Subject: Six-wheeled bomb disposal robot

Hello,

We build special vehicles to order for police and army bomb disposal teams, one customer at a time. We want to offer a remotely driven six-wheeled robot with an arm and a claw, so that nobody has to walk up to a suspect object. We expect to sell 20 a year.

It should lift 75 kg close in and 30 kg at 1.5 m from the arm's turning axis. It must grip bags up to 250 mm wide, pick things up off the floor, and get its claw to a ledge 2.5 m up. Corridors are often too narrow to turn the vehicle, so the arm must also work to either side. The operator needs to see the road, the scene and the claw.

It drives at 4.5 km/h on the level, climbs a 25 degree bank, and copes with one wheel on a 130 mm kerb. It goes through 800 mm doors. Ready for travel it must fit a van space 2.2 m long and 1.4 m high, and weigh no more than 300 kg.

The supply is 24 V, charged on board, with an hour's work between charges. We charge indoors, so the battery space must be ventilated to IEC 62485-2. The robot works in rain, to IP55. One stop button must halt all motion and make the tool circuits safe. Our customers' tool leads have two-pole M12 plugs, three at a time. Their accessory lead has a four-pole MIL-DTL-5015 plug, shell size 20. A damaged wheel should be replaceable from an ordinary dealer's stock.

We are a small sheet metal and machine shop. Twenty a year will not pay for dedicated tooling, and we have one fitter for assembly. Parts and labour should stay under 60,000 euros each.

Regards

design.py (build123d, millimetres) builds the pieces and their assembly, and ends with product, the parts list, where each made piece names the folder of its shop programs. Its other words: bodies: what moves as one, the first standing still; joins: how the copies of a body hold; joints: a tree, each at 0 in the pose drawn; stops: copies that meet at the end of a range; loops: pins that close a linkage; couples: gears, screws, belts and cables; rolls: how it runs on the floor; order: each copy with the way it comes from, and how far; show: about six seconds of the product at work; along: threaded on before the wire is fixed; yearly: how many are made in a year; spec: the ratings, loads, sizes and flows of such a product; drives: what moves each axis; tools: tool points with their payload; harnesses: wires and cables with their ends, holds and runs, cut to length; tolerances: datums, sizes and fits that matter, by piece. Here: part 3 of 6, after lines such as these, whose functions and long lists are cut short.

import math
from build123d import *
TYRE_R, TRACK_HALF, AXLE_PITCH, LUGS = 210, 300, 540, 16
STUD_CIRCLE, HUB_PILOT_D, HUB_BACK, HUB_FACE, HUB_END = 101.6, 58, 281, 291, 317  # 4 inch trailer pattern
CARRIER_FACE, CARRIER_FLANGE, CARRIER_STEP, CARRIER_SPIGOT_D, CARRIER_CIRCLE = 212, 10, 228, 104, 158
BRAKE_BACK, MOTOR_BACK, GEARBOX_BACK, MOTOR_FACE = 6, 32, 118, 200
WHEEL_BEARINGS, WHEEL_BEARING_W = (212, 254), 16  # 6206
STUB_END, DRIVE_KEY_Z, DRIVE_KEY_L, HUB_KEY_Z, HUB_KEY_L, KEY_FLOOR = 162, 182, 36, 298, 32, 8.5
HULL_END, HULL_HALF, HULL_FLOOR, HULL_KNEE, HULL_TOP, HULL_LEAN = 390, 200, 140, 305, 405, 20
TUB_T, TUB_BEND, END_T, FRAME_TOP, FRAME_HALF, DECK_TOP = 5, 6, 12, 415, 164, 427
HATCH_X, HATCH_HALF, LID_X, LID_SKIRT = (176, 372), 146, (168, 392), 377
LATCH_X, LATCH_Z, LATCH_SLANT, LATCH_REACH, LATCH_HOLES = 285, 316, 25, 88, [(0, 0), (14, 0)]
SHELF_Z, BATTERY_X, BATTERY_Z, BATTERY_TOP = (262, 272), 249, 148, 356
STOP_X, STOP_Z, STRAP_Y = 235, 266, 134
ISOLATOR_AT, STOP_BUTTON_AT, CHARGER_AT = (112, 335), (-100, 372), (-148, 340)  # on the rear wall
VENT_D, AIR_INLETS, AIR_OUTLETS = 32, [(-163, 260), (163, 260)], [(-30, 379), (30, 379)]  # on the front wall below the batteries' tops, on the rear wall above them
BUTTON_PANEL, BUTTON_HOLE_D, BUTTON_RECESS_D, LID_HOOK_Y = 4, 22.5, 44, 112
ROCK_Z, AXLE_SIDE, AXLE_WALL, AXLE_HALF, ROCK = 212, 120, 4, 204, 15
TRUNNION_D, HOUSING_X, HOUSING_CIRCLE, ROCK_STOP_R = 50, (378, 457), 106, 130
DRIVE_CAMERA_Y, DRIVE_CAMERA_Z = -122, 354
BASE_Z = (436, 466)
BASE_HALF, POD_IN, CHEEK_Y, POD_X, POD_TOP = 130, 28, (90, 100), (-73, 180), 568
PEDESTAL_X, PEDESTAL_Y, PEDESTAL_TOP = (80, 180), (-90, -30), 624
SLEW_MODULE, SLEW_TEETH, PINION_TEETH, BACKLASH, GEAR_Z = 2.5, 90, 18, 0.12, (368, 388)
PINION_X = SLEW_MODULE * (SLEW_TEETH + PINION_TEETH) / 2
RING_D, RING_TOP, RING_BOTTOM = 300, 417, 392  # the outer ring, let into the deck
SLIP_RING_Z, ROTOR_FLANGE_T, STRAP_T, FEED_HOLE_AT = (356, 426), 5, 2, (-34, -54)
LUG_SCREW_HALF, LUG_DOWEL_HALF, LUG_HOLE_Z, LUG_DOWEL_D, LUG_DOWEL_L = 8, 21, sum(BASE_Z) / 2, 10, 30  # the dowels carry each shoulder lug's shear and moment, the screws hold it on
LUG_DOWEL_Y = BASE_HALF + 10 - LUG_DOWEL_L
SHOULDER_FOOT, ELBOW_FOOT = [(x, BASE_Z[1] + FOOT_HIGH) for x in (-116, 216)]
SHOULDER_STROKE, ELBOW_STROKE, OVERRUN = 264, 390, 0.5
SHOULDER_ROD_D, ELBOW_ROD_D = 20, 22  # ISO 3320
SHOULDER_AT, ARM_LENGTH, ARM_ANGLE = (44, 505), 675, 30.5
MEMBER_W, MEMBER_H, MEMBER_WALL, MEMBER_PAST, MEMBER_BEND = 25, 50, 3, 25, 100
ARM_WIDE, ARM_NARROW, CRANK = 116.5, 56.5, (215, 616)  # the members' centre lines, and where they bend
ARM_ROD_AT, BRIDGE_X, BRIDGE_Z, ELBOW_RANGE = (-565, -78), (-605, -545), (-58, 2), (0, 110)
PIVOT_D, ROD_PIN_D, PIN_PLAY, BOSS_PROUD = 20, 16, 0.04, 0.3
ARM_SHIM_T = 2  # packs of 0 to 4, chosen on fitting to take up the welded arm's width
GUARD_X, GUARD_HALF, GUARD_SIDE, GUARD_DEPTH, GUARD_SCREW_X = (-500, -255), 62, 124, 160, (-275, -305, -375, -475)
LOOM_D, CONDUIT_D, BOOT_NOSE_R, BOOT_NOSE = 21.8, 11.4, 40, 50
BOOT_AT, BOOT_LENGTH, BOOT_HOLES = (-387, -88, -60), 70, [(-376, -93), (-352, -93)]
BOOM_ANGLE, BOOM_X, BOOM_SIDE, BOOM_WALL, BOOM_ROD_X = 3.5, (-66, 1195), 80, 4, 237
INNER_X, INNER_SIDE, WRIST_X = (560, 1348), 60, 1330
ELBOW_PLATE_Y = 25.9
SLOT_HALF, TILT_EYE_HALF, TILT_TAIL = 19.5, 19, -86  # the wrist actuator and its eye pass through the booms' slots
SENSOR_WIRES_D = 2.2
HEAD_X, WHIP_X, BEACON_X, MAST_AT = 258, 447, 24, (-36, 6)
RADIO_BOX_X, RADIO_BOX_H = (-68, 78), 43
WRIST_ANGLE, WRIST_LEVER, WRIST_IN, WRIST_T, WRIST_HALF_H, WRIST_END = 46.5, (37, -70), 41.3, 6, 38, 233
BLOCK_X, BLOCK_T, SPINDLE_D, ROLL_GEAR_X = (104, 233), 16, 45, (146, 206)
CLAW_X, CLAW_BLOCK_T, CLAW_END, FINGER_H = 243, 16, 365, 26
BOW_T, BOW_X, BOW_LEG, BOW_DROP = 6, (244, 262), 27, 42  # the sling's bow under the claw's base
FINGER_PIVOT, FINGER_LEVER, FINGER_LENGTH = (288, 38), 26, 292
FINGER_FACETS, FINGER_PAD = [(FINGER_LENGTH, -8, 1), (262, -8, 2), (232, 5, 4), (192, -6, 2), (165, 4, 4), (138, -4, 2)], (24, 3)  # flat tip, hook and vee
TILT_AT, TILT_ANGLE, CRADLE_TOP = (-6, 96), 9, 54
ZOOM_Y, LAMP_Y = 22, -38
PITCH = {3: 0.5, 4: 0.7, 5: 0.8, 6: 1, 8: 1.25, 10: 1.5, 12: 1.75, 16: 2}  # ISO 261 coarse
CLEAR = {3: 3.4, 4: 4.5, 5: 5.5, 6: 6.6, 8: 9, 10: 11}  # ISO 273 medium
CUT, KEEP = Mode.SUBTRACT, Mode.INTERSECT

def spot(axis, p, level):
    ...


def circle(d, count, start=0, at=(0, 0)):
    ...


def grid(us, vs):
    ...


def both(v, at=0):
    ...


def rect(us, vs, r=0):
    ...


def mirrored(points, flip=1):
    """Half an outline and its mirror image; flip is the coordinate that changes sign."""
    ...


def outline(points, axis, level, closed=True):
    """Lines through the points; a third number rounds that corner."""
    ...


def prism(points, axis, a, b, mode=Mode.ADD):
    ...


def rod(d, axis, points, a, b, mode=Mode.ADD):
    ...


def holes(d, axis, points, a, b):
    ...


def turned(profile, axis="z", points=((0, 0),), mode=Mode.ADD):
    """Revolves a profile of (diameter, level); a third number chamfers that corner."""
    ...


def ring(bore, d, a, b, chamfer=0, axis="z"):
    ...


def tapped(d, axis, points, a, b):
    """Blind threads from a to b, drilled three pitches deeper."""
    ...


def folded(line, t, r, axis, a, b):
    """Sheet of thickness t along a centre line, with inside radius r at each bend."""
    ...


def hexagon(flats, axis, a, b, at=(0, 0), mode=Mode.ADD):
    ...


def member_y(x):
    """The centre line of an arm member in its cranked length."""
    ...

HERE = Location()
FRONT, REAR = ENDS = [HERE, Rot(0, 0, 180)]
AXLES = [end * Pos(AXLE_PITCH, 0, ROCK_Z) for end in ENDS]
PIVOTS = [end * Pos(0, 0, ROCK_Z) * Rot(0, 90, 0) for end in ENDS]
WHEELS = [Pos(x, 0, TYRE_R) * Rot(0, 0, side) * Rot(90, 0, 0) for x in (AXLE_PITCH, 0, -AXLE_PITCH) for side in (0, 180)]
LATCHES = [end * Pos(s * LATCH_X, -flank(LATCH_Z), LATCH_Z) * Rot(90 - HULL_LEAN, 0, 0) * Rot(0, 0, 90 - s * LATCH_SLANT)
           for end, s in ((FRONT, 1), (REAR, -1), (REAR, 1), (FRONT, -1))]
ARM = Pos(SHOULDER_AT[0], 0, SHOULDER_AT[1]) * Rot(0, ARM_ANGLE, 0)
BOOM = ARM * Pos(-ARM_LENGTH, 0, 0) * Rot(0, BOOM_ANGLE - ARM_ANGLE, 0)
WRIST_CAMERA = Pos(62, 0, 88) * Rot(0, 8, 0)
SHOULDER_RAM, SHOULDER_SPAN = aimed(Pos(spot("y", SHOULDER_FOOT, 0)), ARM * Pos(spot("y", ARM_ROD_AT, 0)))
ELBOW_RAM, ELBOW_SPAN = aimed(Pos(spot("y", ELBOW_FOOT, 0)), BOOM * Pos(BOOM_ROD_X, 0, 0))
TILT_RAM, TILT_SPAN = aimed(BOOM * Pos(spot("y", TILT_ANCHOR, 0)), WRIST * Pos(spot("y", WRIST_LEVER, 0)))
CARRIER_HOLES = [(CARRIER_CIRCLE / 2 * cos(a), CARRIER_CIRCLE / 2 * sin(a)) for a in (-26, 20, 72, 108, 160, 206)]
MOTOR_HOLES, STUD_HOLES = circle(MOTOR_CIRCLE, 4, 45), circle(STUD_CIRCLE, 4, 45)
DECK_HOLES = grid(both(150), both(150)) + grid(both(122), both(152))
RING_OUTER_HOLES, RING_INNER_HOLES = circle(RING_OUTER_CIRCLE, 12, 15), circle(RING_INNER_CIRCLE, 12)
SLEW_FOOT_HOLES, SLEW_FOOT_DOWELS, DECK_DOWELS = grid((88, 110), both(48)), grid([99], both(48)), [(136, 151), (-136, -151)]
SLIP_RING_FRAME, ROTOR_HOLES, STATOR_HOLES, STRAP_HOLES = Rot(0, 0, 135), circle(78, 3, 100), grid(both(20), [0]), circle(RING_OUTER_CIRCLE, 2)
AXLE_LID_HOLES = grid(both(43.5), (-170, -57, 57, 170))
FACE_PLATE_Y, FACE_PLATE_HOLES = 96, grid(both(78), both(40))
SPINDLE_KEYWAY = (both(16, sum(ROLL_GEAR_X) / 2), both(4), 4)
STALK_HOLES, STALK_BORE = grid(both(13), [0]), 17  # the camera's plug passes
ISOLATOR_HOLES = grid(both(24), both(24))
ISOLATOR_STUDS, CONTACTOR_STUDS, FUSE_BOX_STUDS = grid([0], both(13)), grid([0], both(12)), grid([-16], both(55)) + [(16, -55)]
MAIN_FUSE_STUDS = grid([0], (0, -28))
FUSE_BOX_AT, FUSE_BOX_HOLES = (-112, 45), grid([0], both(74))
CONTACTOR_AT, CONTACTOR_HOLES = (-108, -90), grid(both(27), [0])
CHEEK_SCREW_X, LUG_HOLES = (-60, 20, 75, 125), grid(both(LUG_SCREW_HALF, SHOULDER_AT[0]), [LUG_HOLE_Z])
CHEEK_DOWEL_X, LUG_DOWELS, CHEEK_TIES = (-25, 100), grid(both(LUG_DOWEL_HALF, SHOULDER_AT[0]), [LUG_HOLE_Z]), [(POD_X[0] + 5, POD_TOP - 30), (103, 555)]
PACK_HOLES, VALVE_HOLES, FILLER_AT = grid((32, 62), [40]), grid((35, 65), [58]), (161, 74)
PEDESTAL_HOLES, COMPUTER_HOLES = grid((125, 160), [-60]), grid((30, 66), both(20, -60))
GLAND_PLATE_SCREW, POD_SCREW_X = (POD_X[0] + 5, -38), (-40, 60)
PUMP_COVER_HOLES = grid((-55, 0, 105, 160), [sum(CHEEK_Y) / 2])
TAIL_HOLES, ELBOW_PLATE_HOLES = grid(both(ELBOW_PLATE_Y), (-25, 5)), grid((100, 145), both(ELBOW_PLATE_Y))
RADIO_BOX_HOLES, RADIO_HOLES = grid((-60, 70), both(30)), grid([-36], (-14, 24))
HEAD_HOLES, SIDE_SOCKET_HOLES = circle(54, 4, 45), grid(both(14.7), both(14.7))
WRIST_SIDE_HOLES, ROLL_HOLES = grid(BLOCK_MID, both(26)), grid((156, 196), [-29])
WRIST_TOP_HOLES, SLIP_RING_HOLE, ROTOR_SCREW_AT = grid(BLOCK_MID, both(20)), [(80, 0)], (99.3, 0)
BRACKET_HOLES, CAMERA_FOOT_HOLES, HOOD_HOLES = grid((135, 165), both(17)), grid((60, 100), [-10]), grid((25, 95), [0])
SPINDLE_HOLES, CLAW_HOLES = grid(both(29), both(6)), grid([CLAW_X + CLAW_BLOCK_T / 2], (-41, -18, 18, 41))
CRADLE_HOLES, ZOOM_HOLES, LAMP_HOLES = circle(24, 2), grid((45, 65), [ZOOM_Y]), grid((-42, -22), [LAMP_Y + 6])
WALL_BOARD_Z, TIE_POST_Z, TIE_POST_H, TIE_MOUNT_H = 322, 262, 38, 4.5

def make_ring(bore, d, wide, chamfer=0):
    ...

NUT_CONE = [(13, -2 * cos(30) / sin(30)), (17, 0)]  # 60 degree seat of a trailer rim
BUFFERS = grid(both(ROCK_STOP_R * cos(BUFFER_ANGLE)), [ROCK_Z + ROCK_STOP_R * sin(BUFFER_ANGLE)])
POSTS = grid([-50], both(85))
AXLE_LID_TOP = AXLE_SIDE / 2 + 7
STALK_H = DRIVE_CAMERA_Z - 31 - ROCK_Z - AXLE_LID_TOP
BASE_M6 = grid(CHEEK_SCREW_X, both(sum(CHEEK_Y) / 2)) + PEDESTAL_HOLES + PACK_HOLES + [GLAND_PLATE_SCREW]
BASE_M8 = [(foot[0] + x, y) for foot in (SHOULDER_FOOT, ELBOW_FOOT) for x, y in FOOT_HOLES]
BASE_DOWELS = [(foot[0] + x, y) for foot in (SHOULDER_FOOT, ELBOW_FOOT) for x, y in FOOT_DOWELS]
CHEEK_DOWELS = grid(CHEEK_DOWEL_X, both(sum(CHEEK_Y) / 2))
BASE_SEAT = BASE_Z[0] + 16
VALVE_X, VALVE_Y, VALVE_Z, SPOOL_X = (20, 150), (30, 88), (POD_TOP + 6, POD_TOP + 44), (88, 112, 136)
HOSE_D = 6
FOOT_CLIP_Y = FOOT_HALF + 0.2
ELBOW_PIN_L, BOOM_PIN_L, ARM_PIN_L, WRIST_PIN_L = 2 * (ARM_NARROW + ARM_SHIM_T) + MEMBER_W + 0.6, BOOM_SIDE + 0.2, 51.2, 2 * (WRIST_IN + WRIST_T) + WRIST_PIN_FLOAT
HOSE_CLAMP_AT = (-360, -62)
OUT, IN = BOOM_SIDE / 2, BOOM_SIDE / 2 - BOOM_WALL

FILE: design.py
SIDE_SOCKET_AT, HEAD_GLAND_AT, KEY_SWITCH_AT = (12, 21), (-15, 16), (42, 20)


def make_radio_box():
    with BuildPart() as p:
        prism(rect(RADIO_BOX_X, both(42), 5), "z", 0, RADIO_BOX_H)
        prism(rect((RADIO_BOX_X[0] + 14, RADIO_BOX_X[1] - 14), both(36), 9), "z", 0, RADIO_BOX_H - 5, CUT)
        holes(20, "z", [(BEACON_X, 0)], 0, RADIO_BOX_H)  # M20 x 1.5
        holes(16.5, "z", [MAST_AT], 0, RADIO_BOX_H)
        holes(CLEAR[3], "z", RADIO_HOLES, 0, RADIO_BOX_H)
        holes(29.5, "y", [SIDE_SOCKET_AT], -42, -36)
        holes(12.2, "y", [KEY_SWITCH_AT], 36, 42)
        holes(16, "x", [HEAD_GLAND_AT], RADIO_BOX_X[1] - 14, RADIO_BOX_X[1])  # M16 x 1.5
        holes(3, "y", [(SIDE_SOCKET_AT[0] + x, SIDE_SOCKET_AT[1] + z) for x, z in SIDE_SOCKET_HOLES], -42, -36)
        tapped(4, "z", RADIO_BOX_HOLES, 0, 10)
    return p.part


def make_type_plate():
    with BuildPart() as p:
        prism(rect(both(32), both(16, RADIO_BOX_H / 2), 2), "x", RADIO_BOX_X[0] - 1, RADIO_BOX_X[0])
    return p.part


def make_key_switch():
    with BuildPart() as p:
        turned([(0, -20), (10, -20), (10, -13), (12, -13), (12, 0), (17, 0), (17, 3, 1), (0, 3)])
        prism(rect(both(3), both(0.8)), "z", -3, 3, CUT)
    return p.part


def make_radio():  # with a 50 ohm N socket
    top = RADIO_BOX_H - 5
    with BuildPart() as p:
        prism(rect((-50, -14), both(31), 6), "z", 12, top)
        rod(16, "z", [MAST_AT], top, top + 17)
        holes(3, "z", RADIO_HOLES, top - 7, top)
    return p.part


def make_mast_antenna():
    with BuildPart() as whip:
        turned([(0, 0), (17, 0), (15, 92), (20, 94), (20, 152, 2), (14, 152), (13, 200), (16, 201), (16, 206, 1), (0, 206)])
    with BuildPart() as p:
        turned([(16, 0), (24, 0), (24, 30, 2), (16, 32), (22, 36), (22, 56, 2), (0, 56), (0, 14), (16, 14)])
        add(Pos(0, 0, 54) * Rot(0, 4, 0) * whip.part)  # on its swivel
    return p.part


def make_beacon_base():
    with BuildPart() as p:
        turned([(0, -8), (20, -8), (20, 0), (78, 0), (72, 38), (66, 38), (66, 44), (0, 44)])
    return p.part


def make_beacon_lens():
    with BuildPart() as p:
        revolve(Face(outline([(33, 38), (36.5, 38), (35.5, 80, 14), (0, 80), (0, 77), (33, 77, 11)], "y", 0)), Axis.Z)
    return p.part


def make_side_socket():  # MIL-DTL-5015 box mount MS3102, shell 20
    with BuildPart() as p:
        prism(rect(both(19.05), both(19.05), 3), "z", 0, 3)
        turned([(0, -10), (29, -10), (29, 3), (31.75, 3), (31.75, 20, 2), (0, 20)])
        holes(3.05, "z", SIDE_SOCKET_HOLES, 0, 3)
    return p.part


def make_video_sender():
    with BuildPart() as p:
        prism(rect((-45, 12), both(13), 3), "z", -13.5, -1.5)
        rod(8, "z", [(0, 0)], -1.5, 9)
    return p.part


def make_whip_antenna():
    with BuildPart() as p:
        turned([(8, 0), (13, 0), (13, 12), (10, 13), (14, 20), (12, 42), (7, 60), (0, 60), (0, 11), (8, 11)])
        with BuildSketch(Plane.XY.offset(60)):
            Circle(3)
        with BuildSketch(Plane.XY.offset(120)):
            with Locations((-4, 0)):
                Circle(2.5)
        with BuildSketch(Plane.XY.offset(186)):
            with Locations((-18, 0)):
                Circle(2.5)
        loft()
    return p.part


# ---------------------------------------------------------------- camera head

def make_pan_base():
    with BuildPart() as p:
        turned([(0, 0), (72, 0), (72, 8, 2), (40, 8), (36, 12), (22, 12), (22, 50), (0, 50)])
        holes(4, "z", HEAD_HOLES, 0, 8)
    return p.part


def make_pan_tilt_body():
    x, z = TILT_AT
    with BuildPart() as p:
        prism(rect(both(36), both(35), 8), "z", 22, 56)
        prism([(x - 44, 54, 6), (x + 42, 54, 6), (x + 42, z + 42, 36), (x - 44, z + 42, 36)], "y", -40, 40)
        turned([(0, -76), (16, -76, 2), (18, -64), (24, -64), (24, -40), (0, -40)], "x", [(-27, 64)])
        holes(22.1, "z", [(0, 0)], 22, 50.1)
        holes(16.1, "y", [TILT_AT], -40, 40)
    return p.part


def make_tilt_shaft():
    with BuildPart() as p:
        turned(mirrored([(0, 47), (38, 47, 0.5), (38, 40.2), (16, 40.2)]), "y")
        holes(4, "y", CRADLE_HOLES, -47, 47)
    return p.part


def make_camera_cradle():
    with BuildPart() as p:
        folded(mirrored([(48.5, -38), (48.5, CRADLE_TOP - 1.5)], 0), 3, 4, "x", -52, 82)
        prism([(-52, 60), (82, 60), (82, 42), (72, 36), (52, -38, 6), (8, -38, 6), (-22, -14, 10), (-22, 30, 6), (-52, 42)], "y", -50, 50, KEEP)
        holes(CLEAR[4], "y", CRADLE_HOLES, -50, 50)
        holes(CLEAR[4], "z", ZOOM_HOLES + LAMP_HOLES, CRADLE_TOP - 3, CRADLE_TOP)
    return p.part


def make_zoom_camera():
    with BuildPart() as p:
        turned([(0, -80), (16, -80, 2), (20, -58), (62, -58, 6), (62, 28), (70, 28), (70, 38), (66, 40), (66, 102, 4), (56, 102), (52, 84), (0, 86)], "x", [(ZOOM_Y, CRADLE_TOP + 36)])
        prism(rect((-40, 74), both(12, ZOOM_Y), 3), "z", CRADLE_TOP, CRADLE_TOP + 12)
        holes(4, "z", ZOOM_HOLES, CRADLE_TOP, CRADLE_TOP + 9)
    return p.part


def make_lamp():
    with BuildPart() as p:
        turned([(0, -70), (48, -70, 9), (48, -4), (52, -2), (52, 10, 1), (44, 10), (42, 6), (0, 7)], "x", [(LAMP_Y, CRADLE_TOP + 28)])
        prism(rect((-50, -14), both(9, LAMP_Y + 4), 3), "z", CRADLE_TOP, CRADLE_TOP + 12)
        holes(4, "z", LAMP_HOLES, CRADLE_TOP, CRADLE_TOP + 9)
    return p.part


# ---------------------------------------------------------------- wrist

def make_wrist_actuator():
    with BuildPart() as p:
        turned([(0, TILT_TAIL), (32, TILT_TAIL, 4), (32, -14), (37, -14), (37, 190, 2), (16.1, 190), (16.1, 16), (0, 16)], "x")
        prism([(104, -14), (116, -31, 4), (164, -31, 4), (182, -14)], "y", -11, 11)  # potentiometer
        rod(18, "y", [(0, 0)], *both(TILT_EYE_HALF))
        holes(12.2, "y", [(0, 0)], *both(TILT_EYE_HALF))
    return p.part


def make_anchor_spacer():
    return make_ring(12.2, 16, INNER_SIDE / 2 - BOOM_WALL - TILT_EYE_HALF - 0.3, 0.3)


def make_wrist_rod():
    with BuildPart() as p:
        rod(16, "x", [(0, 0)], 70, TILT_SPAN - 9)
        rod(26, "y", [(TILT_SPAN, 0)], -12, 12)
        holes(ROD_PIN_D + 0.03, "y", [(TILT_SPAN, 0)], -12, 12)
    return p.part


def make_lever_spacer():
    return make_ring(ROD_PIN_D + 0.2, 21, WRIST_IN - 12.3, 0.3)


def make_wrist_plate():
    (x, z), h = WRIST_LEVER, WRIST_HALF_H
    with BuildPart() as p:
        prism([(WRIST_END, -h, 2), (WRIST_END, h, 2), (42, h, 10), (20, 70, 12), (-14, 70, 12), (-32, 36, 20), (-32, -20, 20), (x - 10, z - 20, 14), (x + 18, z - 16, 14), (x + 34, -h, 10)], "y", *both(WRIST_T / 2))
        holes(ROD_PIN_D, "y", [(0, 0), WRIST_LEVER], -3, 3)
        holes(CLEAR[5], "y", WRIST_SIDE_HOLES + ROLL_HOLES, -3, 3)
    return p.part


def make_bearing_block():  # for a 6809 bearing
    with BuildPart() as p:
        prism(rect(both(WRIST_IN), both(WRIST_HALF_H), 1), "x", 0, BLOCK_T)
        holes(58, "x", [(0, 0)], 0, 7)
        holes(54, "x", [(0, 0)], 0, BLOCK_T)
        for side in (-1, 1):
            tapped(5, "y", grid([BLOCK_T / 2], both(26)), side * WRIST_IN, side * (WRIST_IN - 9))
            tapped(4, "z", grid([BLOCK_T / 2], both(20)), side * WRIST_HALF_H, side * (WRIST_HALF_H - 9))
    return p.part


def make_wrist_top_cover():
    with BuildPart() as p:
        prism(rect((48, WRIST_END), both(WRIST_IN + WRIST_T), 3), "z", 0, 3)
        holes(CLEAR[4], "z", WRIST_TOP_HOLES + SLIP_RING_HOLE, 0, 3)
        holes(5.4, "z", BRACKET_HOLES, 0, 3)  # for clinch nuts
    return p.part


def make_wrist_bottom_cover():
    with BuildPart() as p:
        prism(rect((86, ROLL_GEAR_X[0] - 1), both(WRIST_IN + WRIST_T), 3), "z", -3, 0)
        holes(CLEAR[4], "z", WRIST_TOP_HOLES[:2], -3, 0)
    return p.part


def make_spindle():
    seat, clip = SPINDLE_D + 0.01, BLOCK_X[0]
    with BuildPart() as p:
        turned([(36, 96, 0.5), (seat, 96, 1), (seat, clip - 1.85), (42.5, clip - 1.85), (42.5, clip), (seat, clip),  # DIN 471 groove
                (seat, WRIST_END), (49, WRIST_END), (49, WRIST_END + 2), (72, WRIST_END + 2, 0.5), (72, CLAW_X, 0.5), (36, CLAW_X, 0.5)], "x")
        prism(rect(*SPINDLE_KEYWAY), "z", 20, 24, CUT)
        holes(5, "x", SPINDLE_HOLES, WRIST_END, CLAW_X)
        holes(3, "z", [ROTOR_SCREW_AT], 0, SPINDLE_D)
    return p.part


ROLL_MOTOR = Pos(166, 0, -88) * Rot(0, -14, 0)


def make_roll_motor():
    with BuildPart() as can:
        turned([(0, -108), (52, -108, 4), (52, -8), (42, -6), (42, 10), (50, 12), (50, 44, 6), (0, 44)], "x")
    with BuildPart() as p:
        prism([(-WRIST_IN, 35, 6), (WRIST_IN, 35, 6), (WRIST_IN, -44, 6), (20, -70), (-20, -70), (-WRIST_IN, -44, 6)], "x", *ROLL_GEAR_X)
        add(ROLL_MOTOR * can.part)
        holes(56.2, "x", [(0, 0)], *ROLL_GEAR_X)
        holes(65, "x", [(0, 0)], *both(9.1, sum(ROLL_GEAR_X) / 2))
        for side in (-1, 1):
            holes(5, "y", ROLL_HOLES, side * WRIST_IN, side * (WRIST_IN - 9))
    return p.part


def make_roll_motor_sleeve():
    with BuildPart() as p:
        ring(SPINDLE_D + 0.04, 56, *ROLL_GEAR_X, 0.5, "x")
        ring(54, 64, *both(9, sum(ROLL_GEAR_X) / 2), axis="x")  # worm wheel
        prism(rect(both(4), (0, 25.3)), "x", *ROLL_GEAR_X, CUT)
    return p.part

def make_slip_ring():
    with BuildPart() as p:
        turned([(0, 68), (24, 68, 1), (24, 94), (10.1, 94), (10.1, 74), (0, 74)], "x")
        prism(rect(both(6, SLIP_RING_HOLE[0][0]), both(6), 2), "z", 10, WRIST_HALF_H)
        holes(4, "z", SLIP_RING_HOLE, WRIST_HALF_H - 9, WRIST_HALF_H)
    return p.part


def make_slip_ring_rotor():
    with BuildPart() as p:
        turned([(0, 74.2), (10, 74.2), (10, 94.2), (40, 94.2), (40, 96), (35.9, 96), (35.9, 102, 0.6), (0, 102)], "x")
    return p.part


def make_camera_bracket():
    foot = WRIST_HALF_H + 3
    seats = [(WRIST_CAMERA * Pos(x, 0, z)).position for x, z in CAMERA_FOOT_HOLES]
    with BuildPart() as p:
        folded(mirrored([(31.5, 84), (31.5, foot + 1.5)], 0), 3, 4, "x", 120, 176)
        prism([(120, 30), (176, 30), (176, 72), (120, 80)], "y", -40, 40, KEEP)
        holes(CLEAR[4], "y", [(s.X, s.Z) for s in seats], -40, 40)
        holes(CLEAR[4], "z", BRACKET_HOLES, foot, foot + 3)
    return p.part


CAMERA_PLUG_WAY = (0, -12, -24)


def make_wrist_camera():
    with BuildPart() as p:
        prism(rect(both(42), (6, 76), 6), "x", 4, 122)
        prism(rect((10, 112), both(30), 3), "z", -18, 6)
        turned([(0, 122), (52, 122), (52, 132, 1), (44, 132), (42, 128), (0, 129)], "x", [(0, 42)])
        turned([(0, -26), (18, -26, 3), (22, -10), (26, -10), (26, 4), (0, 4)], "x", [(-14, 48)])
        rod(18, "y", [(-17, 48)], -48, -14)  # angled plug
        with BuildSketch(Plane((-17, -40, 48), z_dir=CAMERA_PLUG_WAY)):
            Circle(7.5)
        extrude(amount=Vector(CAMERA_PLUG_WAY).length)
        holes(4, "z", HOOD_HOLES, 68, 76)
        for side in (-1, 1):
            holes(4, "y", CAMERA_FOOT_HOLES, side * 30, side * 21)
    return p.part


def make_camera_hood():
    with BuildPart() as p:
        folded(mirrored([(44, 0), (44, 77)], 0), 2, 3, "x", 0, 152)
        prism([(0, 0), (138, 0), (152, 70), (152, 80), (0, 80)], "y", -50, 50, KEEP)
        holes(CLEAR[4], "z", HOOD_HOLES, 76, 78)
    return p.part


# ---------------------------------------------------------------- claw

def make_jaw_actuator():
    with BuildPart() as p:
        turned([(0, 128), (35, 128, 2), (35, CLAW_X), (20, CLAW_X), (20, CLAW_X + 14, 1), (12.1, CLAW_X + 14), (12.1, 212), (0, 212)], "x")
    return p.part


CROSSHEAD_BACK = FINGER_PIVOT[0] - 22


def make_jaw_rod():
    with BuildPart() as p:
        turned([(0, 216), (12, 216), (12, CROSSHEAD_BACK), (8, CROSSHEAD_BACK), (8, CROSSHEAD_BACK + 9, 0.6), (0, CROSSHEAD_BACK + 9)], "x")
    return p.part


def make_claw_block():
    with BuildPart() as p:
        prism(rect(both(47), both(FINGER_H / 2 + 0.2), 1), "x", CLAW_X, CLAW_X + CLAW_BLOCK_T)
        holes(20, "x", [(0, 0)], CLAW_X, CLAW_X + CLAW_BLOCK_T)  # M20 x 1.5
        holes(CLEAR[5], "x", SPINDLE_HOLES, CLAW_X, CLAW_X + CLAW_BLOCK_T)
        holes(5, "z", CLAW_HOLES, -FINGER_H, FINGER_H)
    return p.part


def make_claw_plate():
    with BuildPart() as p:
        prism(mirrored([(CLAW_X + 0.5, 50, 2), (FINGER_PIVOT[0] + 18, 50, 12), (CLAW_END, 30, 8)]), "z", -3, 3)
        holes(CLEAR[5], "z", CLAW_HOLES, -3, 3)
        holes(10, "z", grid(FINGER_PIVOT[:1], both(FINGER_PIVOT[1])), -3, 3)
    return p.part


def make_sling_bow():  # takes the sling with the hook, for loads beyond the fingers' grip; it bridges the inner screws' heads
    face = -FINGER_H / 2 - 6.2
    foot = face - BOW_T / 2
    with BuildPart() as p:
        folded(mirrored([(49, foot), (BOW_LEG, foot), (BOW_LEG, -BOW_DROP)], 0), BOW_T, 6, "x", *BOW_X)
        holes(CLEAR[5], "z", CLAW_HOLES[::3], face - BOW_T, face)
    return p.part


CLIP_Z = FINGER_H / 2 + 6.4


def make_finger_pin():
    with BuildPart() as p:
        turned(mirrored([(0, 22.5), (9.98, 22.5, 0.4), (9.98, CLIP_Z + 1.05), (8, CLIP_Z + 1.05), (8, CLIP_Z), (9.98, CLIP_Z)]))
    return p.part


def make_finger_clip():
    with BuildPart() as p:
        ring(8, 16, 0, 1)
        prism(rect((0, 8), both(3.4)), "z", 0, 1, CUT)
    return p.part


def make_crosshead():
    with BuildPart() as p:
        prism(mirrored([(-22, 19, 2), (-6.05, 19, 1), (-6.05, 4.5, 3.2), (6.05, 4.5, 3.2), (6.05, 19, 1), (14, 19, 2)]), "z", *both(FINGER_H / 2))
        tapped(8, "x", [(0, 0)], -22, -11)
    return p.part


def make_finger():
    tip = FINGER_LENGTH
    with BuildPart() as p:
        prism([(-13, 4, 3), (-5, 13, 3), (tip - 42, 17, 20), (tip, -1, 2), *FINGER_FACETS, (40, -5, 20), (14, -11, 4),
               (4, -16, 4), (3.5, -FINGER_LEVER), (-2, -FINGER_LEVER), (-1, -18, 4), (-13, -6, 6)], "z", *both(FINGER_H / 2))
        rod(12, "z", [(0, -FINGER_LEVER)], *both(FINGER_H / 2))  # nose that runs in the crosshead
        fillet([e for e in p.edges().filter_by(Axis.Z) if abs((e.center() - Vector(0, -FINGER_LEVER)).length - 6) < 0.01 and e.center().Y > 1 - FINGER_LEVER], 3.2)
        holes(10.05, "z", [(0, 0)], *both(FINGER_H / 2))
        holes(6.6, "y", grid((112, 132), [0]), -10, 20)
        holes(4.5, "y", grid((tip - 26, tip - 10), [0]), -10, 20)
    return p.part


def make_finger_pad():
    side, t = FINGER_PAD
    with BuildPart() as p:
        prism(rect(both(side / 2), both(side / 2), 2), "z", 0, t)
    return p.part


# ---------------------------------------------------------------- cable holders

def make_gland(bore):
    with BuildPart() as p:  # M16 x 1.5
        hexagon(19, "z", 0, 4)
        turned([(0, -6), (16, -6), (16, 4), (19, 4), (19, 16, 3), (0, 16)])
        holes(bore, "z", [(0, 0)], -6, 16)
    return p.part


def make_loom_socket():
    with BuildPart() as p:  # M17 round connector on an M16 x 1.5 thread
        hexagon(20, "z", 0, 4)
        turned([(0, -6), (16, -6), (16, 4), (17, 4), (17, 14, 0.5), (0, 14)])
    return p.part


def make_split_grommet(bore):
    with BuildPart() as p:
        turned([(bore, -8, 1), (30.4, -8, 1), (30.4, 0), (35, 0), (35, 2), (bore, 2, 1)])
    return p.part


def make_sensor_grommet():  # its sleeve closes round the wires above the plug
    with BuildPart() as p:
        turned([(12.5, -BOOM_WALL), (15.8, -BOOM_WALL, 0.8), (15.8, 0), (20, 0), (20, 2), (15, 2), (5, 9), (5, 12), (SENSOR_WIRES_D, 12), (SENSOR_WIRES_D, 8), (12.5, 1)])
    return p.part


def tie_bridge(top):
    prism(rect(both(4), both(4)), "z", top - 4, top)
    prism(rect(both(2.5), (top - 3, top - 1.2)), "y", -4, 4, CUT)


def make_tie_mount():
    with BuildPart() as p:
        prism(rect(both(9.5), both(9.5), 2), "z", 0, 1.4)
        tie_bridge(TIE_MOUNT_H)
    return p.part


def make_tie_post():
    with BuildPart() as p:
        hexagon(10, "z", 0, TIE_POST_H - 3.5)
        rod(4, "z", [(0, 0)], -6, 0)
        tie_bridge(TIE_POST_H)
    return p.part


def make_wrist_gland():
    with BuildPart() as p:
        with BuildSketch(Plane.XY.offset(3)):
            Circle(9)
            Circle(CONDUIT_D / 2, mode=CUT)
        revolve(axis=Axis((16, 0, 3), (0, 1, 0)), revolution_arc=90)
        turned([(CONDUIT_D, -4), (16, -4), (16, 0), (22, 0), (22, 3), (CONDUIT_D, 3)])
        turned([(CONDUIT_D, 16), (22, 16, 1), (22, 26, 1), (18, 26), (15, 40), (CONDUIT_D, 40)], "x", [(0, 19)])
    return p.part


def make_hose_grommet():
    with BuildPart() as p:
        turned([(9.5, -6), (14.2, -6), (14.2, 0), (18, 0), (18, 3, 1), (9.5, 3)])  # stretched 5% over the union
    return p.part


def make_hose_clamp():
    with BuildPart() as p:
        prism(rect(both(8), (-20, 8), 2), "y", 0, 28)
        holes(HOSE_D, "x", grid((8, 20), [0]), -8, 8)
        holes(CLEAR[4], "y", [(0, -14)], 0, 28)
    return p.part


# ---------------------------------------------------------------- the list of pieces, and where each copy sits

PIECES, PLACES, BODIES = {}, {}, {"hull": []}
OLIVE, BLACK, DARK, GREY = "#3c4331 paint", "#17171a paint", "#2b2e2a paint", "#9a9c9e paint"
RED, RUBBER, PLASTIC = "#c4161c plastic", "black rubber", "black plastic"
SHEET, ALU, STEEL, STAINLESS = "aluminium 5052-H32", "aluminium 6061-T6", "structural steel S355", "stainless steel 303"
FOAM = "foam"  # closed-cell EPDM sponge


def piece(name, entry, body, places):
    """Lists a piece. The copies are shared out evenly if several bodies are named."""
    PIECES[name], PLACES[name] = entry, places if isinstance(places, list) else [places]
    bodies = body if isinstance(body, list) else [body]
    for k in range(len(PLACES[name])):
        BODIES.setdefault(bodies[k * len(bodies) // len(PLACES[name])], []).append(f"{name}-{k + 1}")


def made(name, material, finish, body, places=HERE, **more):
    piece(name, {"folder": name.lower().replace(" ", "_"), "material": material, "finish": finish, **more}, body, places)


def bought(name, what, body, places=HERE, **more):
    piece(name, {"bought": what, "finish": "stainless steel", **more}, body, places)


def seats(frames, axis, points, *levels):
    """Places whose z points out of a face, for each frame, each (level, way along the axis) and each point."""
    return [f * Plane(spot(axis, p, level), z_dir=spot(axis, (0, 0), way)).location
            for f in (frames if isinstance(frames, list) else [frames]) for level, way in levels for p in points]


def sides(level):
    return (-level, -1), (level, 1)


def each(frames, *places):
    return [f * p for f in (frames if isinstance(frames, list) else [frames]) for p in places]


def threads(d, axis, points, a, b, male=False, pitch=None):
    return [{"male": male, "d": d, "pitch": pitch or PITCH[d], "from": list(spot(axis, p, a)), "to": list(spot(axis, p, b))} for p in points]


MID = [(0, 0)]
FLIP = Rot(180, 0, 0)

# Hull
made("Hull tub", SHEET, OLIVE, "hull")
made("Front wall", SHEET, OLIVE, "hull")
made("Rear wall", SHEET, OLIVE, "hull", REAR)
made("Shelf", SHEET, OLIVE, "hull")
made("Top frame", SHEET, OLIVE, "hull")
made("Hub pad", SHEET, OLIVE, "hull", WHEELS[2:4])
BATTERIES = each(ENDS, Pos(BATTERY_X, 0, BATTERY_Z))
made("Battery tray", SHEET, OLIVE, "hull", BATTERIES)
bought("Battery", "sealed lead-acid battery 12 V 55 Ah, M6 posts", "hull", BATTERIES, finish="dark grey plastic", grams=17000,
       threads=threads(6, "z", POSTS, BATTERY_TOP - BATTERY_Z + 4, BATTERY_TOP - BATTERY_Z + 16, True))
made("Battery stop", ALU, "aluminium", "hull", each(ENDS, *[Pos(STOP_X, 0, STOP_Z) * end for end in ENDS]))
bought("Stop washer", "ISO7089 M10", "hull", seats(ENDS, "y", [(STOP_X, STOP_Z)], *sides(HULL_HALF)))
bought("Stop bolt", "ISO4017 M10x25", "hull", seats(ENDS, "y", [(STOP_X, STOP_Z)], *sides(HULL_HALF + 2)))
made("Battery strap", "stainless steel 304", "stainless steel", "hull", each(ENDS, Pos(STOP_X, 0, 0)))
made("Battery pad", FOAM, RUBBER, "hull", PLACES["Battery strap"])
bought("Strap screw", "ISO4762 M6x12", "hull", seats(ENDS, "z", grid([STOP_X], both(STRAP_Y)), (STOP_Z + 14.5, 1)))
made("Lid gasket", FOAM, RUBBER, "hull", ENDS)
made("Hull lid", SHEET, OLIVE, "hull", ENDS)
made("Lid rib", ALU, OLIVE, "hull", each(ENDS, Pos(HATCH_X[0] + 5.2, 0, 0), Pos(HATCH_X[1] - 18, 0, 0)))
made("Lid hook", ALU, OLIVE, "hull", each(PLACES["Lid rib"][::2], *[Pos(0, y, 0) for y in both(LID_HOOK_Y)]))
made("Latch keeper", ALU, OLIVE, "hull", each(LATCHES, Pos(LATCH_REACH, 0, 0)))
bought("Latch", "over-centre toggle latch clip, 100 mm", "hull", LATCHES, finish="blackened steel", material="stainless steel 304", grams=90)
bought("Latch screw", "ISO7380 M4x8", "hull", seats(LATCHES, "z", LATCH_HOLES, (3, 1)))
ISOLATOR, STOP_BUTTON, CHARGER = (REAR * Plane(spot("x", p, HULL_END), x_dir=(0, 1, 0), z_dir=(1, 0, 0)).location for p in (ISOLATOR_AT, STOP_BUTTON_AT, CHARGER_AT))
bought("Isolator", "battery isolator switch 48 V 200 A", "hull", ISOLATOR, finish=PLASTIC, grams=180, threads=threads(6, "z", ISOLATOR_STUDS, -26, -40, True))
bought("Isolator screw", "ISO7380 M4x12", "hull", seats(ISOLATOR, "z", ISOLATOR_HOLES, (4, 1)))
bought("Stop button", "one-piece emergency stop switch 22 mm, normally closed, 24 V 6 A", "hull", STOP_BUTTON, finish=RED, grams=60, threads=threads(22, "z", MID, -3, -13, True, 1.5))
bought("Stop button nut", "ring nut M22x1.5 of the stop switch", "hull", STOP_BUTTON * Pos(0, 0, -BUTTON_PANEL) * FLIP, finish=PLASTIC, material="PA6", grams=3, threads=threads(22, "z", MID, 0, 7, pitch=1.5))
bought("Charging socket", "two-pole charging socket M20 with shrouded contacts and cap, 25 A, IP67", "hull", CHARGER, finish=BLACK, grams=40, threads=threads(20, "z", MID, 0, -12, True, 1.5))
bought("Hull vent", "labyrinth air vent M32 with O-ring, IP55", "hull", [end * Pos(HULL_END, *p) * Rot(0, 90, 0) for end, some in zip(ENDS, (AIR_INLETS, AIR_OUTLETS)) for p in some],
       finish=PLASTIC, material="PA6", grams=20, threads=threads(VENT_D, "z", MID, 0, -END_T, True, 1.5))
CONTACTOR, FUSE_BOX = Pos(*CONTACTOR_AT, SHELF_Z[1]), Pos(*FUSE_BOX_AT, SHELF_Z[1])
bought("Contactor", "sealed contactor 200 A, coil 24 V, with a 5 A auxiliary contact", "hull", CONTACTOR, finish=PLASTIC, grams=200, threads=threads(6, "z", CONTACTOR_STUDS, 46, 58, True))
bought("Fuse box", "fuse box 32 V with minus bar and self-resetting breakers: switched outlets of 3 x 50, 30, 20 and 5 A, live ones of 2 x 5 A, and one of minus alone", "hull", FUSE_BOX,
       finish=PLASTIC, grams=300, threads=threads(6, "z", FUSE_BOX_STUDS, 20, 34, True))
bought("Switchgear screw", "ISO4762 M5x12", "hull", seats(CONTACTOR, "z", CONTACTOR_HOLES, (4, 1)) + seats(FUSE_BOX, "z", FUSE_BOX_HOLES, (4, 1)))
MAIN_FUSE = BATTERIES[1] * Pos(*POSTS[1], BATTERY_TOP - BATTERY_Z + 4)
bought("Main fuse", "twin battery terminal fuse 58 V, 150 A and 20 A", "hull", MAIN_FUSE, finish=RED, grams=120, threads=threads(6, "z", MID, 0, 14) + threads(6, "z", MAIN_FUSE_STUDS, 18, 30, True))
STUDS = (seats(BATTERIES, "z", POSTS, (BATTERY_TOP - BATTERY_Z + 4, 1))[:3] + seats(MAIN_FUSE, "z", MID, (18, 1)) + seats(ISOLATOR, "z", ISOLATOR_STUDS, (-26, -1))
         + seats(CONTACTOR, "z", CONTACTOR_STUDS, (46, 1)) + seats(FUSE_BOX, "z", FUSE_BOX_STUDS, (20, 1)) + seats(MAIN_FUSE, "z", MAIN_FUSE_STUDS[1:], (18, 1)))
bought("Terminal nut", "ISO4032 M6", "hull", each(STUDS, Pos(0, 0, 1.5)), finish="brass")

# Rocking axles
ROCKERS = ["front axle", "rear axle"]
made("Trunnion housing", ALU, OLIVE, "hull", PIVOTS)
bought("Housing screw", "ISO4762 M8x25", "hull", seats(PIVOTS, "z", circle(HOUSING_CIRCLE, 6, 30), (HULL_END + 12, 1)))
made("Trunnion bush", "phosphor bronze", "bronze", "hull", seats(PIVOTS, "z", MID, (HOUSING_X[0], -1), (HOUSING_X[1], 1)))
bought("Rock buffer", "polyurethane-sleeved steel stop 40 x 55, M12", "hull", seats(ENDS, "x", BUFFERS, (HULL_END, 1)), finish=RUBBER, grams=360, threads=threads(12, "z", MID, 0, -12, True))
made("Axle tube", STEEL, OLIVE, ROCKERS, AXLES)
made("Axle flange", STEEL, BLACK, ROCKERS, WHEELS[:2] + WHEELS[4:])
made("Axle face plate", SHEET, OLIVE, ROCKERS, each(AXLES, *[Pos(AXLE_SIDE / 2, y, 0) for y in both(FACE_PLATE_Y)]))
bought("Face plate screw", "ISO7380 M4x6", ROCKERS, seats(PLACES["Axle face plate"], "x", FACE_PLATE_HOLES, (2, 1)))
made("Trunnion plate", STEEL, OLIVE, ROCKERS, AXLES)
made("Trunnion", STEEL, OLIVE, ROCKERS, PIVOTS)
made("Rock pin", STEEL, OLIVE, ROCKERS, seats(AXLES, "x", grid(both(ROCK_STOP_R), [0]), (-AXLE_SIDE / 2, -1)))
bought("Trunnion seal", "V-ring seal VA-70", ROCKERS, each(PIVOTS, Pos(0, 0, HOUSING_X[1])), finish=RUBBER, material="rubber NBR", grams=10)
made("Thrust washer", "stainless steel 304", "stainless steel", ROCKERS, each(PIVOTS, Pos(0, 0, 374.8) * FLIP))
bought("Trunnion nut", "bearing nut with locking screw KMK9, M45x1.5", ROCKERS, each(PIVOTS, Pos(0, 0, 371.8) * FLIP), finish="steel", grams=120, threads=threads(45, "z", MID, 0, 10, pitch=1.5))
made("Axle gasket", FOAM, RUBBER, ROCKERS, each(AXLES, Pos(0, 0, AXLE_SIDE / 2)))
bought("Gasket stop", "washer ISO 7093 M4", ROCKERS, seats(AXLES, "z", AXLE_LID_HOLES, (AXLE_SIDE / 2, 1)), grams=1)
made("Front axle lid", SHEET, OLIVE, ROCKERS[0], AXLES[0] * Pos(0, 0, AXLE_LID_TOP - 6))
made("Rear axle lid", SHEET, OLIVE, ROCKERS[1], AXLES[1] * Pos(0, 0, AXLE_LID_TOP - 6))
bought("Axle lid screw", "ISO7380 M4x12", ROCKERS, seats(AXLES, "z", AXLE_LID_HOLES, (AXLE_LID_TOP, 1)))
STALK = AXLES[0] * Pos(0, DRIVE_CAMERA_Y, AXLE_LID_TOP)
made("Camera stalk", ALU, BLACK, ROCKERS[0], STALK)
bought("Drive camera", "sealed driving camera with LED ring and 120 ohm CAN terminator, 24 V 6 W", ROCKERS[0], STALK * Pos(0, 0, STALK_H + 31), finish=BLACK, grams=350, threads=threads(4, "z", STALK_HOLES, -31, -19))
bought("Stalk screw", "ISO4762 M4x60", ROCKERS[0], seats(STALK, "z", STALK_HOLES, (-6, -1)))

# Wheel units
CARRIERS = ["front axle", "hull", "rear axle"]
WHEEL_NAMES = [f"{axle} {side} wheel" for axle in ("front", "middle", "rear") for side in ("right", "left")]
SPUN = [w * Rot(0, 0, turn) for w, turn in zip(WHEELS, (-22.5, 0, 101.25, 0, -67.5, 0))]
WHEEL_MOTOR = "short four-pole DC motor 24 V 400 W, 100 mm frame, with two-stage planetary gear 59:1, 25 mm hollow shaft, flat spring brake and encoder"
made("Hub carrier", ALU, BLACK, CARRIERS, WHEELS)
bought("Carrier screw", "ISO4762 M8x20", CARRIERS, seats(WHEELS, "z", CARRIER_HOLES, (CARRIER_FACE + CARRIER_FLANGE, 1)))
bought("Wheel motor", WHEEL_MOTOR, CARRIERS, WHEELS, finish=BLACK, grams=5200, threads=threads(5, "z", MOTOR_HOLES, MOTOR_FACE, MOTOR_FACE - 14))
bought("Wheel motor output", WHEEL_MOTOR, WHEEL_NAMES, SPUN, finish="steel", grams=250)
bought("Motor screw", "ISO4762 M5x40", CARRIERS, seats(WHEELS, "z", MOTOR_HOLES, (CARRIER_STEP, 1)))
bought("Wheel bearing outer", "ball bearing 6206-2RS", CARRIERS, each(WHEELS, *[Pos(0, 0, z) for z in WHEEL_BEARINGS]), finish="steel", grams=135)
bought("Wheel bearing inner", "ball bearing 6206-2RS", WHEEL_NAMES, each(WHEELS, *[Pos(0, 0, z) for z in WHEEL_BEARINGS]), finish="steel", grams=65)
made("Outer spacer", ALU, "aluminium", CARRIERS, each(WHEELS, Pos(0, 0, WHEEL_BEARINGS[0] + WHEEL_BEARING_W)))
made("Inner spacer", STEEL, "steel", WHEEL_NAMES, PLACES["Outer spacer"])
bought("Hub seal", "double-lip shaft seal 40x52x7", CARRIERS, each(WHEELS, Pos(0, 0, 271)), finish=RUBBER, material="rubber NBR", grams=12)
made("Hub shaft", "alloy steel 42CrMo4", "steel", WHEEL_NAMES, SPUN)
bought("Shaft nut", "bearing nut with locking screw KMK6, M30x1.5", WHEEL_NAMES, each(SPUN, Pos(0, 0, WHEEL_BEARINGS[0]) * FLIP), finish="steel", grams=45, threads=threads(30, "z", MID, 0, 7, pitch=1.5))
for key, length, middle in (("Drive key", DRIVE_KEY_L, DRIVE_KEY_Z), ("Hub key", HUB_KEY_L, HUB_KEY_Z)):
    bought(key, f"parallel key DIN 6885 A 8x7x{length}", WHEEL_NAMES, each(SPUN, Pos(KEY_FLOOR, 0, middle) * Rot(0, 90, 0)), finish="steel", grams=round(0.42 * length))
made("Wheel hub", "steel C45", BLACK, WHEEL_NAMES, SPUN, threads=threads(10, "z", STUD_HOLES, HUB_FACE, HUB_BACK))
bought("Hub washer", "heavy washer DIN 7349 M16", WHEEL_NAMES, each(SPUN, Pos(0, 0, HUB_END)), grams=48)
bought("Hub nut", "ISO7040 M16", WHEEL_NAMES, each(SPUN, Pos(0, 0, HUB_END + 6)))
bought("Wheel stud", "ISO4762 M10x30", WHEEL_NAMES, seats(SPUN, "z", STUD_HOLES, (HUB_BACK, -1)))
RIM = "pressed steel trailer rim 2.50-8, 4 x 101.6 with coned holes, with valve TR413"
bought("Rim", RIM, WHEEL_NAMES, each(SPUN, Pos(0, 0, TRACK_HALF)), finish="#a9abae paint", material="steel DC01", grams=1900)
bought("Tyre", "tubeless tractor tyre 4.00-8", WHEEL_NAMES, [p * Rot(180 * (k % 2), 0, 0) for k, p in enumerate(PLACES["Rim"])], finish="#1d1d1e rubber", material="rubber NR", grams=3000)
bought("Tyre valve", RIM, WHEEL_NAMES, each(PLACES["Rim"], Pos(88, 0, 0)), finish=RUBBER, material="rubber EPDM", grams=8)
bought("Wheel nut", "wheel nut M10 with 60 degree cone", WHEEL_NAMES, seats(SPUN, "z", STUD_HOLES, (HUB_FACE + 6, 1)), grams=16, threads=threads(10, "z", MID, NUT_CONE[0][1], 11))

# Slewing drive
SLEWING_RING, SLEWING_MOTOR = "sealed four-point slewing bearing 170x300x29", "DC motor 24 V 180 W with self-locking worm gear 300:1 and absolute multi-turn encoder (two-wire serial)"
PINION = Pos(PINION_X, 0, 0) * Rot(0, 0, 180 / PINION_TEETH)
made("Deck", ALU, OLIVE, "hull")
bought("Deck screw", "ISO7380 M8x20", "hull", seats(HERE, "z", DECK_HOLES, (DECK_TOP, 1)))
bought("Deck dowel", "ISO2338 6x20", "hull", seats(HERE, "z", DECK_DOWELS, (HULL_TOP + 1, 1)))
bought("Slewing outer ring", SLEWING_RING, "hull", finish="steel", grams=4800, threads=threads(8, "z", RING_OUTER_HOLES, RING_TOP, RING_BOTTOM))
bought("Slewing inner ring", SLEWING_RING, "turret", finish="steel", grams=3600)
bought("Ring screw", "ISO7380 M8x25", "hull", seats(HERE, "z", RING_OUTER_HOLES, (DECK_TOP, 1)))
made("Slewing gear", "steel C45", "blackened steel", "turret")
bought("Gear screw", "ISO4762 M8x80", "turret", seats(HERE, "z", RING_INNER_HOLES, (GEAR_Z[0], -1)))
bought("Slewing motor", SLEWING_MOTOR, "hull", finish=GREY, grams=2900)
bought("Slewing motor shaft", SLEWING_MOTOR, "pinion", PINION, finish="steel", grams=300)
bought("Slewing motor screw", "ISO4762 M8x20", "hull", seats(HERE, "z", SLEW_FOOT_HOLES, (SHELF_Z[1] + 8, 1)))
bought("Slewing motor dowel", "ISO2338 6x16", "hull", seats(HERE, "z", SLEW_FOOT_DOWELS, (SHELF_Z[0] + 2, 1)))
made("Slewing pinion", "alloy steel 42CrMo4", "blackened steel", "pinion", PINION)
bought("Pinion screw", "ISO4026 M6x8", "pinion", seats(PINION, "y", [(0, 360)], (16.99, 1)))
made("Turret hub", ALU, BLACK, "turret")
bought("Turret seal", "V-ring seal VL-220", "turret", Pos(0, 0, DECK_TOP), finish=RUBBER, material="rubber NBR", grams=30)
TURRET_RING = "flange slip ring with sockets, two ways of 40 A and six of 5 A"
bought("Turret slip ring", TURRET_RING, "hull", SLIP_RING_FRAME, finish="aluminium", grams=420, threads=threads(5, "z", STATOR_HOLES, SLIP_RING_Z[0], SLIP_RING_Z[0] + 10))
bought("Turret slip ring rotor", TURRET_RING, "turret", finish="aluminium", grams=220)
bought("Rotor flange screw", "ISO4762 M4x12", "turret", seats(HERE, "z", ROTOR_HOLES, (BASE_SEAT - ROTOR_FLANGE_T, -1)))
made("Slip ring strap", "stainless steel 304", "stainless steel", "hull", SLIP_RING_FRAME)
bought("Slip ring strap screw", "ISO7380 M8x10", "hull", seats(SLIP_RING_FRAME, "z", STRAP_HOLES, (RING_BOTTOM - STRAP_T, -1)))
bought("Stator screw", "ISO7380 M5x10", "hull", seats(SLIP_RING_FRAME, "z", STATOR_HOLES, (SLIP_RING_Z[0] - STRAP_T, -1)))

# Turret
made("Turret base", ALU, OLIVE, "turret")
bought("Cheek dowel", "ISO2338 5x16", "turret", seats(HERE, "z", CHEEK_DOWELS, (BASE_Z[1] - 8, 1)))
bought("Lug dowel", f"ISO2338 {LUG_DOWEL_D}x{LUG_DOWEL_L}", "turret", seats(HERE, "y", LUG_DOWELS, *sides(LUG_DOWEL_Y)), finish=OLIVE)
bought("Foot dowel", "ISO2338 10x20", "turret", seats(HERE, "z", BASE_DOWELS, (BASE_Z[1] - 11, 1)))
made("Right cheek", ALU, OLIVE, "turret", Pos(0, -sum(CHEEK_Y) / 2, 0))
made("Left cheek", ALU, OLIVE, "turret", Pos(0, sum(CHEEK_Y) / 2, 0))
made("Gland plate", ALU, BLACK, "turret")
bought("Gland plate screw", "ISO7380 M4x16", "turret", seats(HERE, "y", CHEEK_TIES, (-CHEEK_Y[1], -1)))
made("Pedestal", ALU, OLIVE, "turret")
made("Pedestal foot", ALU, OLIVE, "turret")
made("Pedestal cap", ALU, BLACK, "turret")
made("Entry plate", ALU, OLIVE, "turret")
made("Cover ledge", ALU, OLIVE, "turret")
made("Pedestal plate", SHEET, "aluminium", "turret")
bought("Computer", "sealed vehicle computer with CAN, 24 V 15 W", "turret", finish=BLACK, grams=650, threads=threads(4, "z", COMPUTER_HOLES, PEDESTAL_TOP + 6, PEDESTAL_TOP + 15))
bought("Computer screw", "ISO7380 M4x12", "turret", seats(HERE, "z", COMPUTER_HOLES, (PEDESTAL_TOP, -1)))
bought("Power pack", "hydraulic power pack 24 V 450 W, 1.2 l/min, 140 bar, relief 180 bar, 0.45 l tank", "turret", finish=BLACK, grams=3400,
       threads=threads(6, "z", PACK_HOLES, BASE_Z[1], BASE_Z[1] + 14) + threads(6, "z", VALVE_HOLES, POD_TOP + 6, POD_TOP - 10))
bought("Valve block", "flange-on manifold with three 4/3 solenoid valves 24 V 12 W and a 135 bar relief cartridge in each piston-side port", "turret", finish=DARK, grams=1650)
bought("Valve screw", "ISO4762 M6x50", "turret", seats(HERE, "z", VALVE_HOLES, (VALVE_Z[1], 1)))
bought("Base screw", "ISO4762 M6x25", "turret", seats(HERE, "z", BASE_M6, (BASE_SEAT, -1)))
bought("Foot screw", "ISO4762 M8x25", "turret", seats(HERE, "z", BASE_M8, (BASE_SEAT, -1)))
made("Pump cover", SHEET, OLIVE, "turret")
made("Board cover", SHEET, OLIVE, "turret")
bought("Pump cover screw", "ISO7380 M4x10", "turret", seats(HERE, "z", PUMP_COVER_HOLES, (POD_TOP + 2, 1)))
bought("Board cover screw", "ISO7380 M4x10", "turret", seats(HERE, "z", grid(POD_SCREW_X, [-sum(CHEEK_Y) / 2]) + [(POD_X[0] + 5, -50)], (POD_TOP + 2, 1)))
made("Shoulder lug", STEEL, OLIVE, "turret", [Pos(0, y, 0) for y in both(BASE_HALF + 5)])
bought("Lug screw", "ISO7380 M8x25", "turret", seats(HERE, "y", LUG_HOLES, *sides(BASE_HALF + 10)), finish=OLIVE)
made("Shoulder pin", "stainless steel 420", "stainless steel", "turret", [Pos(spot("y", SHOULDER_AT, y)) * Rot(-90 * side, 0, 0) for y, side in sides(BASE_HALF + 10)])
bought("Pin set screw", "ISO7380 M5x35", "turret", seats(HERE, "z", grid(SHOULDER_AT[:1], both(BASE_HALF + 5)), (SHOULDER_AT[1] + 28, 1)))
FEET, BARRELS = [Pos(spot("y", foot, 0)) for foot in (SHOULDER_FOOT, ELBOW_FOOT)], [SHOULDER_RAM, ELBOW_RAM * FLIP]
made("Cylinder foot", "steel C45", DARK, "turret", FEET)
for joint, frame, stroke, rod_d in zip(("Shoulder", "Elbow"), BARRELS, (SHOULDER_STROKE, ELBOW_STROKE), (SHOULDER_ROD_D, ELBOW_ROD_D)):
    unit = f"double-acting hydraulic cylinder 40/{rod_d} x {stroke} with eyes, flanged twin counterbalance valve, stroke sensor and two pressure sensors"
    bought(f"{joint} cylinder", unit, f"{joint.lower()} barrel", frame, finish=BLACK, grams=1300 + 4.5 * stroke)
    bought(f"{joint} rod", unit, f"{joint.lower()} rod", frame, finish="chrome", grams=round(350 + rod_d ** 2 / 160 * stroke))
bought("Foot pin", "hardened pivot pin 16 x 52 with two ring grooves", "turret", seats(FEET, "y", MID, (0, 1)), grams=80)
bought("Foot circlip", "circlip DIN 471 16x1", "turret", seats(FEET, "y", MID, *sides(FOOT_CLIP_Y)), finish="blackened steel", material="spring steel", grams=1, flexible=True)

# Lower arm
PAIR = [ARM, ARM * FLIP]
BOSSES = [f * Plane((x, y - MEMBER_W / 2 - BOSS_PROUD, 0), z_dir=(0, 1, 0)).location for f in PAIR for x, y in ((0, ARM_WIDE), (-ARM_LENGTH, ARM_NARROW))]
made("Left arm member", STEEL, OLIVE, "lower arm", ARM)
made("Right arm member", STEEL, OLIVE, "lower arm", ARM)
made("Arm cap", STEEL, OLIVE, "lower arm", each(PAIR, Pos(MEMBER_PAST + 1, ARM_WIDE, 0), Pos(-ARM_LENGTH - MEMBER_PAST - 1, ARM_NARROW, 0) * Rot(0, 0, 180)))
made("Arm boss", STEEL, OLIVE, "lower arm", BOSSES)
bought("Arm bush", "PTFE-lined flanged bush 20x23x21.5", "lower arm", each(BOSSES, FLIP), finish="bronze", grams=22)
made("Arm web", STEEL, OLIVE, "lower arm", ARM)
made("Arm bridge", STEEL, OLIVE, "lower arm", ARM)
made("Arm lug", STEEL, OLIVE, "lower arm", each(ARM, *[Pos(0, y, 0) for y in both(20.5)]))
made("Arm rod pin", "stainless steel 420", "stainless steel", "lower arm", seats(ARM, "y", [ARM_ROD_AT], (25.5, 1)))
made("Cylinder guard", SHEET, BLACK, "lower arm", ARM)

bought("Guard nut", "flush rivet nut M5, knurled", "lower arm", seats(ARM, "z", [(x, s * member_y(x)) for s in (1, -1) for x in GUARD_SCREW_X], (-MEMBER_H / 2, -1)), grams=2,
       threads=threads(5, "z", MID, 0, -11), set=True)
bought("Guard screw", "ISO4762 M5x12", "lower arm", each(PLACES["Guard nut"], Pos(0, 0, 2)))
bought("Loom boot", "conduit boot with flange foot", "lower arm", ARM, finish=PLASTIC, material="PA6", grams=140)
bought("Boot nut", "ISO10511 M4", "lower arm", seats(ARM, "y", BOOT_HOLES, (2 - GUARD_HALF, 1)))
bought("Boot screw", "ISO7380 M4x12", "lower arm", seats(ARM, "y", BOOT_HOLES, (-GUARD_HALF - 4, -1)))
HOSE_CLAMP = ARM * Pos(spot("y", HOSE_CLAMP_AT, GUARD_HALF))
bought("Hose clamp", "twin hose clamp 6 mm", "lower arm", HOSE_CLAMP, finish=PLASTIC, material="PP", grams=12)
bought("Hose clamp screw", "ISO4762 M4x40", "lower arm", seats(HOSE_CLAMP, "y", [(0, -14)], (28, 1)))
bought("Hose clamp nut", "ISO10511 M4", "lower arm", seats(HOSE_CLAMP, "y", [(0, -14)], (-2, -1)))

# Boom
made("Outer boom", ALU, OLIVE, "boom", BOOM)
made("Elbow plate", ALU, "aluminium", "boom", each(BOOM, *[Pos(0, y, 0) for y in both(ELBOW_PLATE_Y)]))
bought("Elbow plate screw", "ISO7380 M6x16", "boom", seats(BOOM, "z", ELBOW_PLATE_HOLES, (-OUT, -1)))
made("Elbow pin", "stainless steel 420", "stainless steel", "boom", seats(BOOM, "y", MID, (ELBOW_PIN_L / 2, 1)))
ELBOW_SHIMS = seats(BOOM, "y", MID, *sides(OUT), *sides(ELBOW_PIN_L / 2 - ARM_SHIM_T))
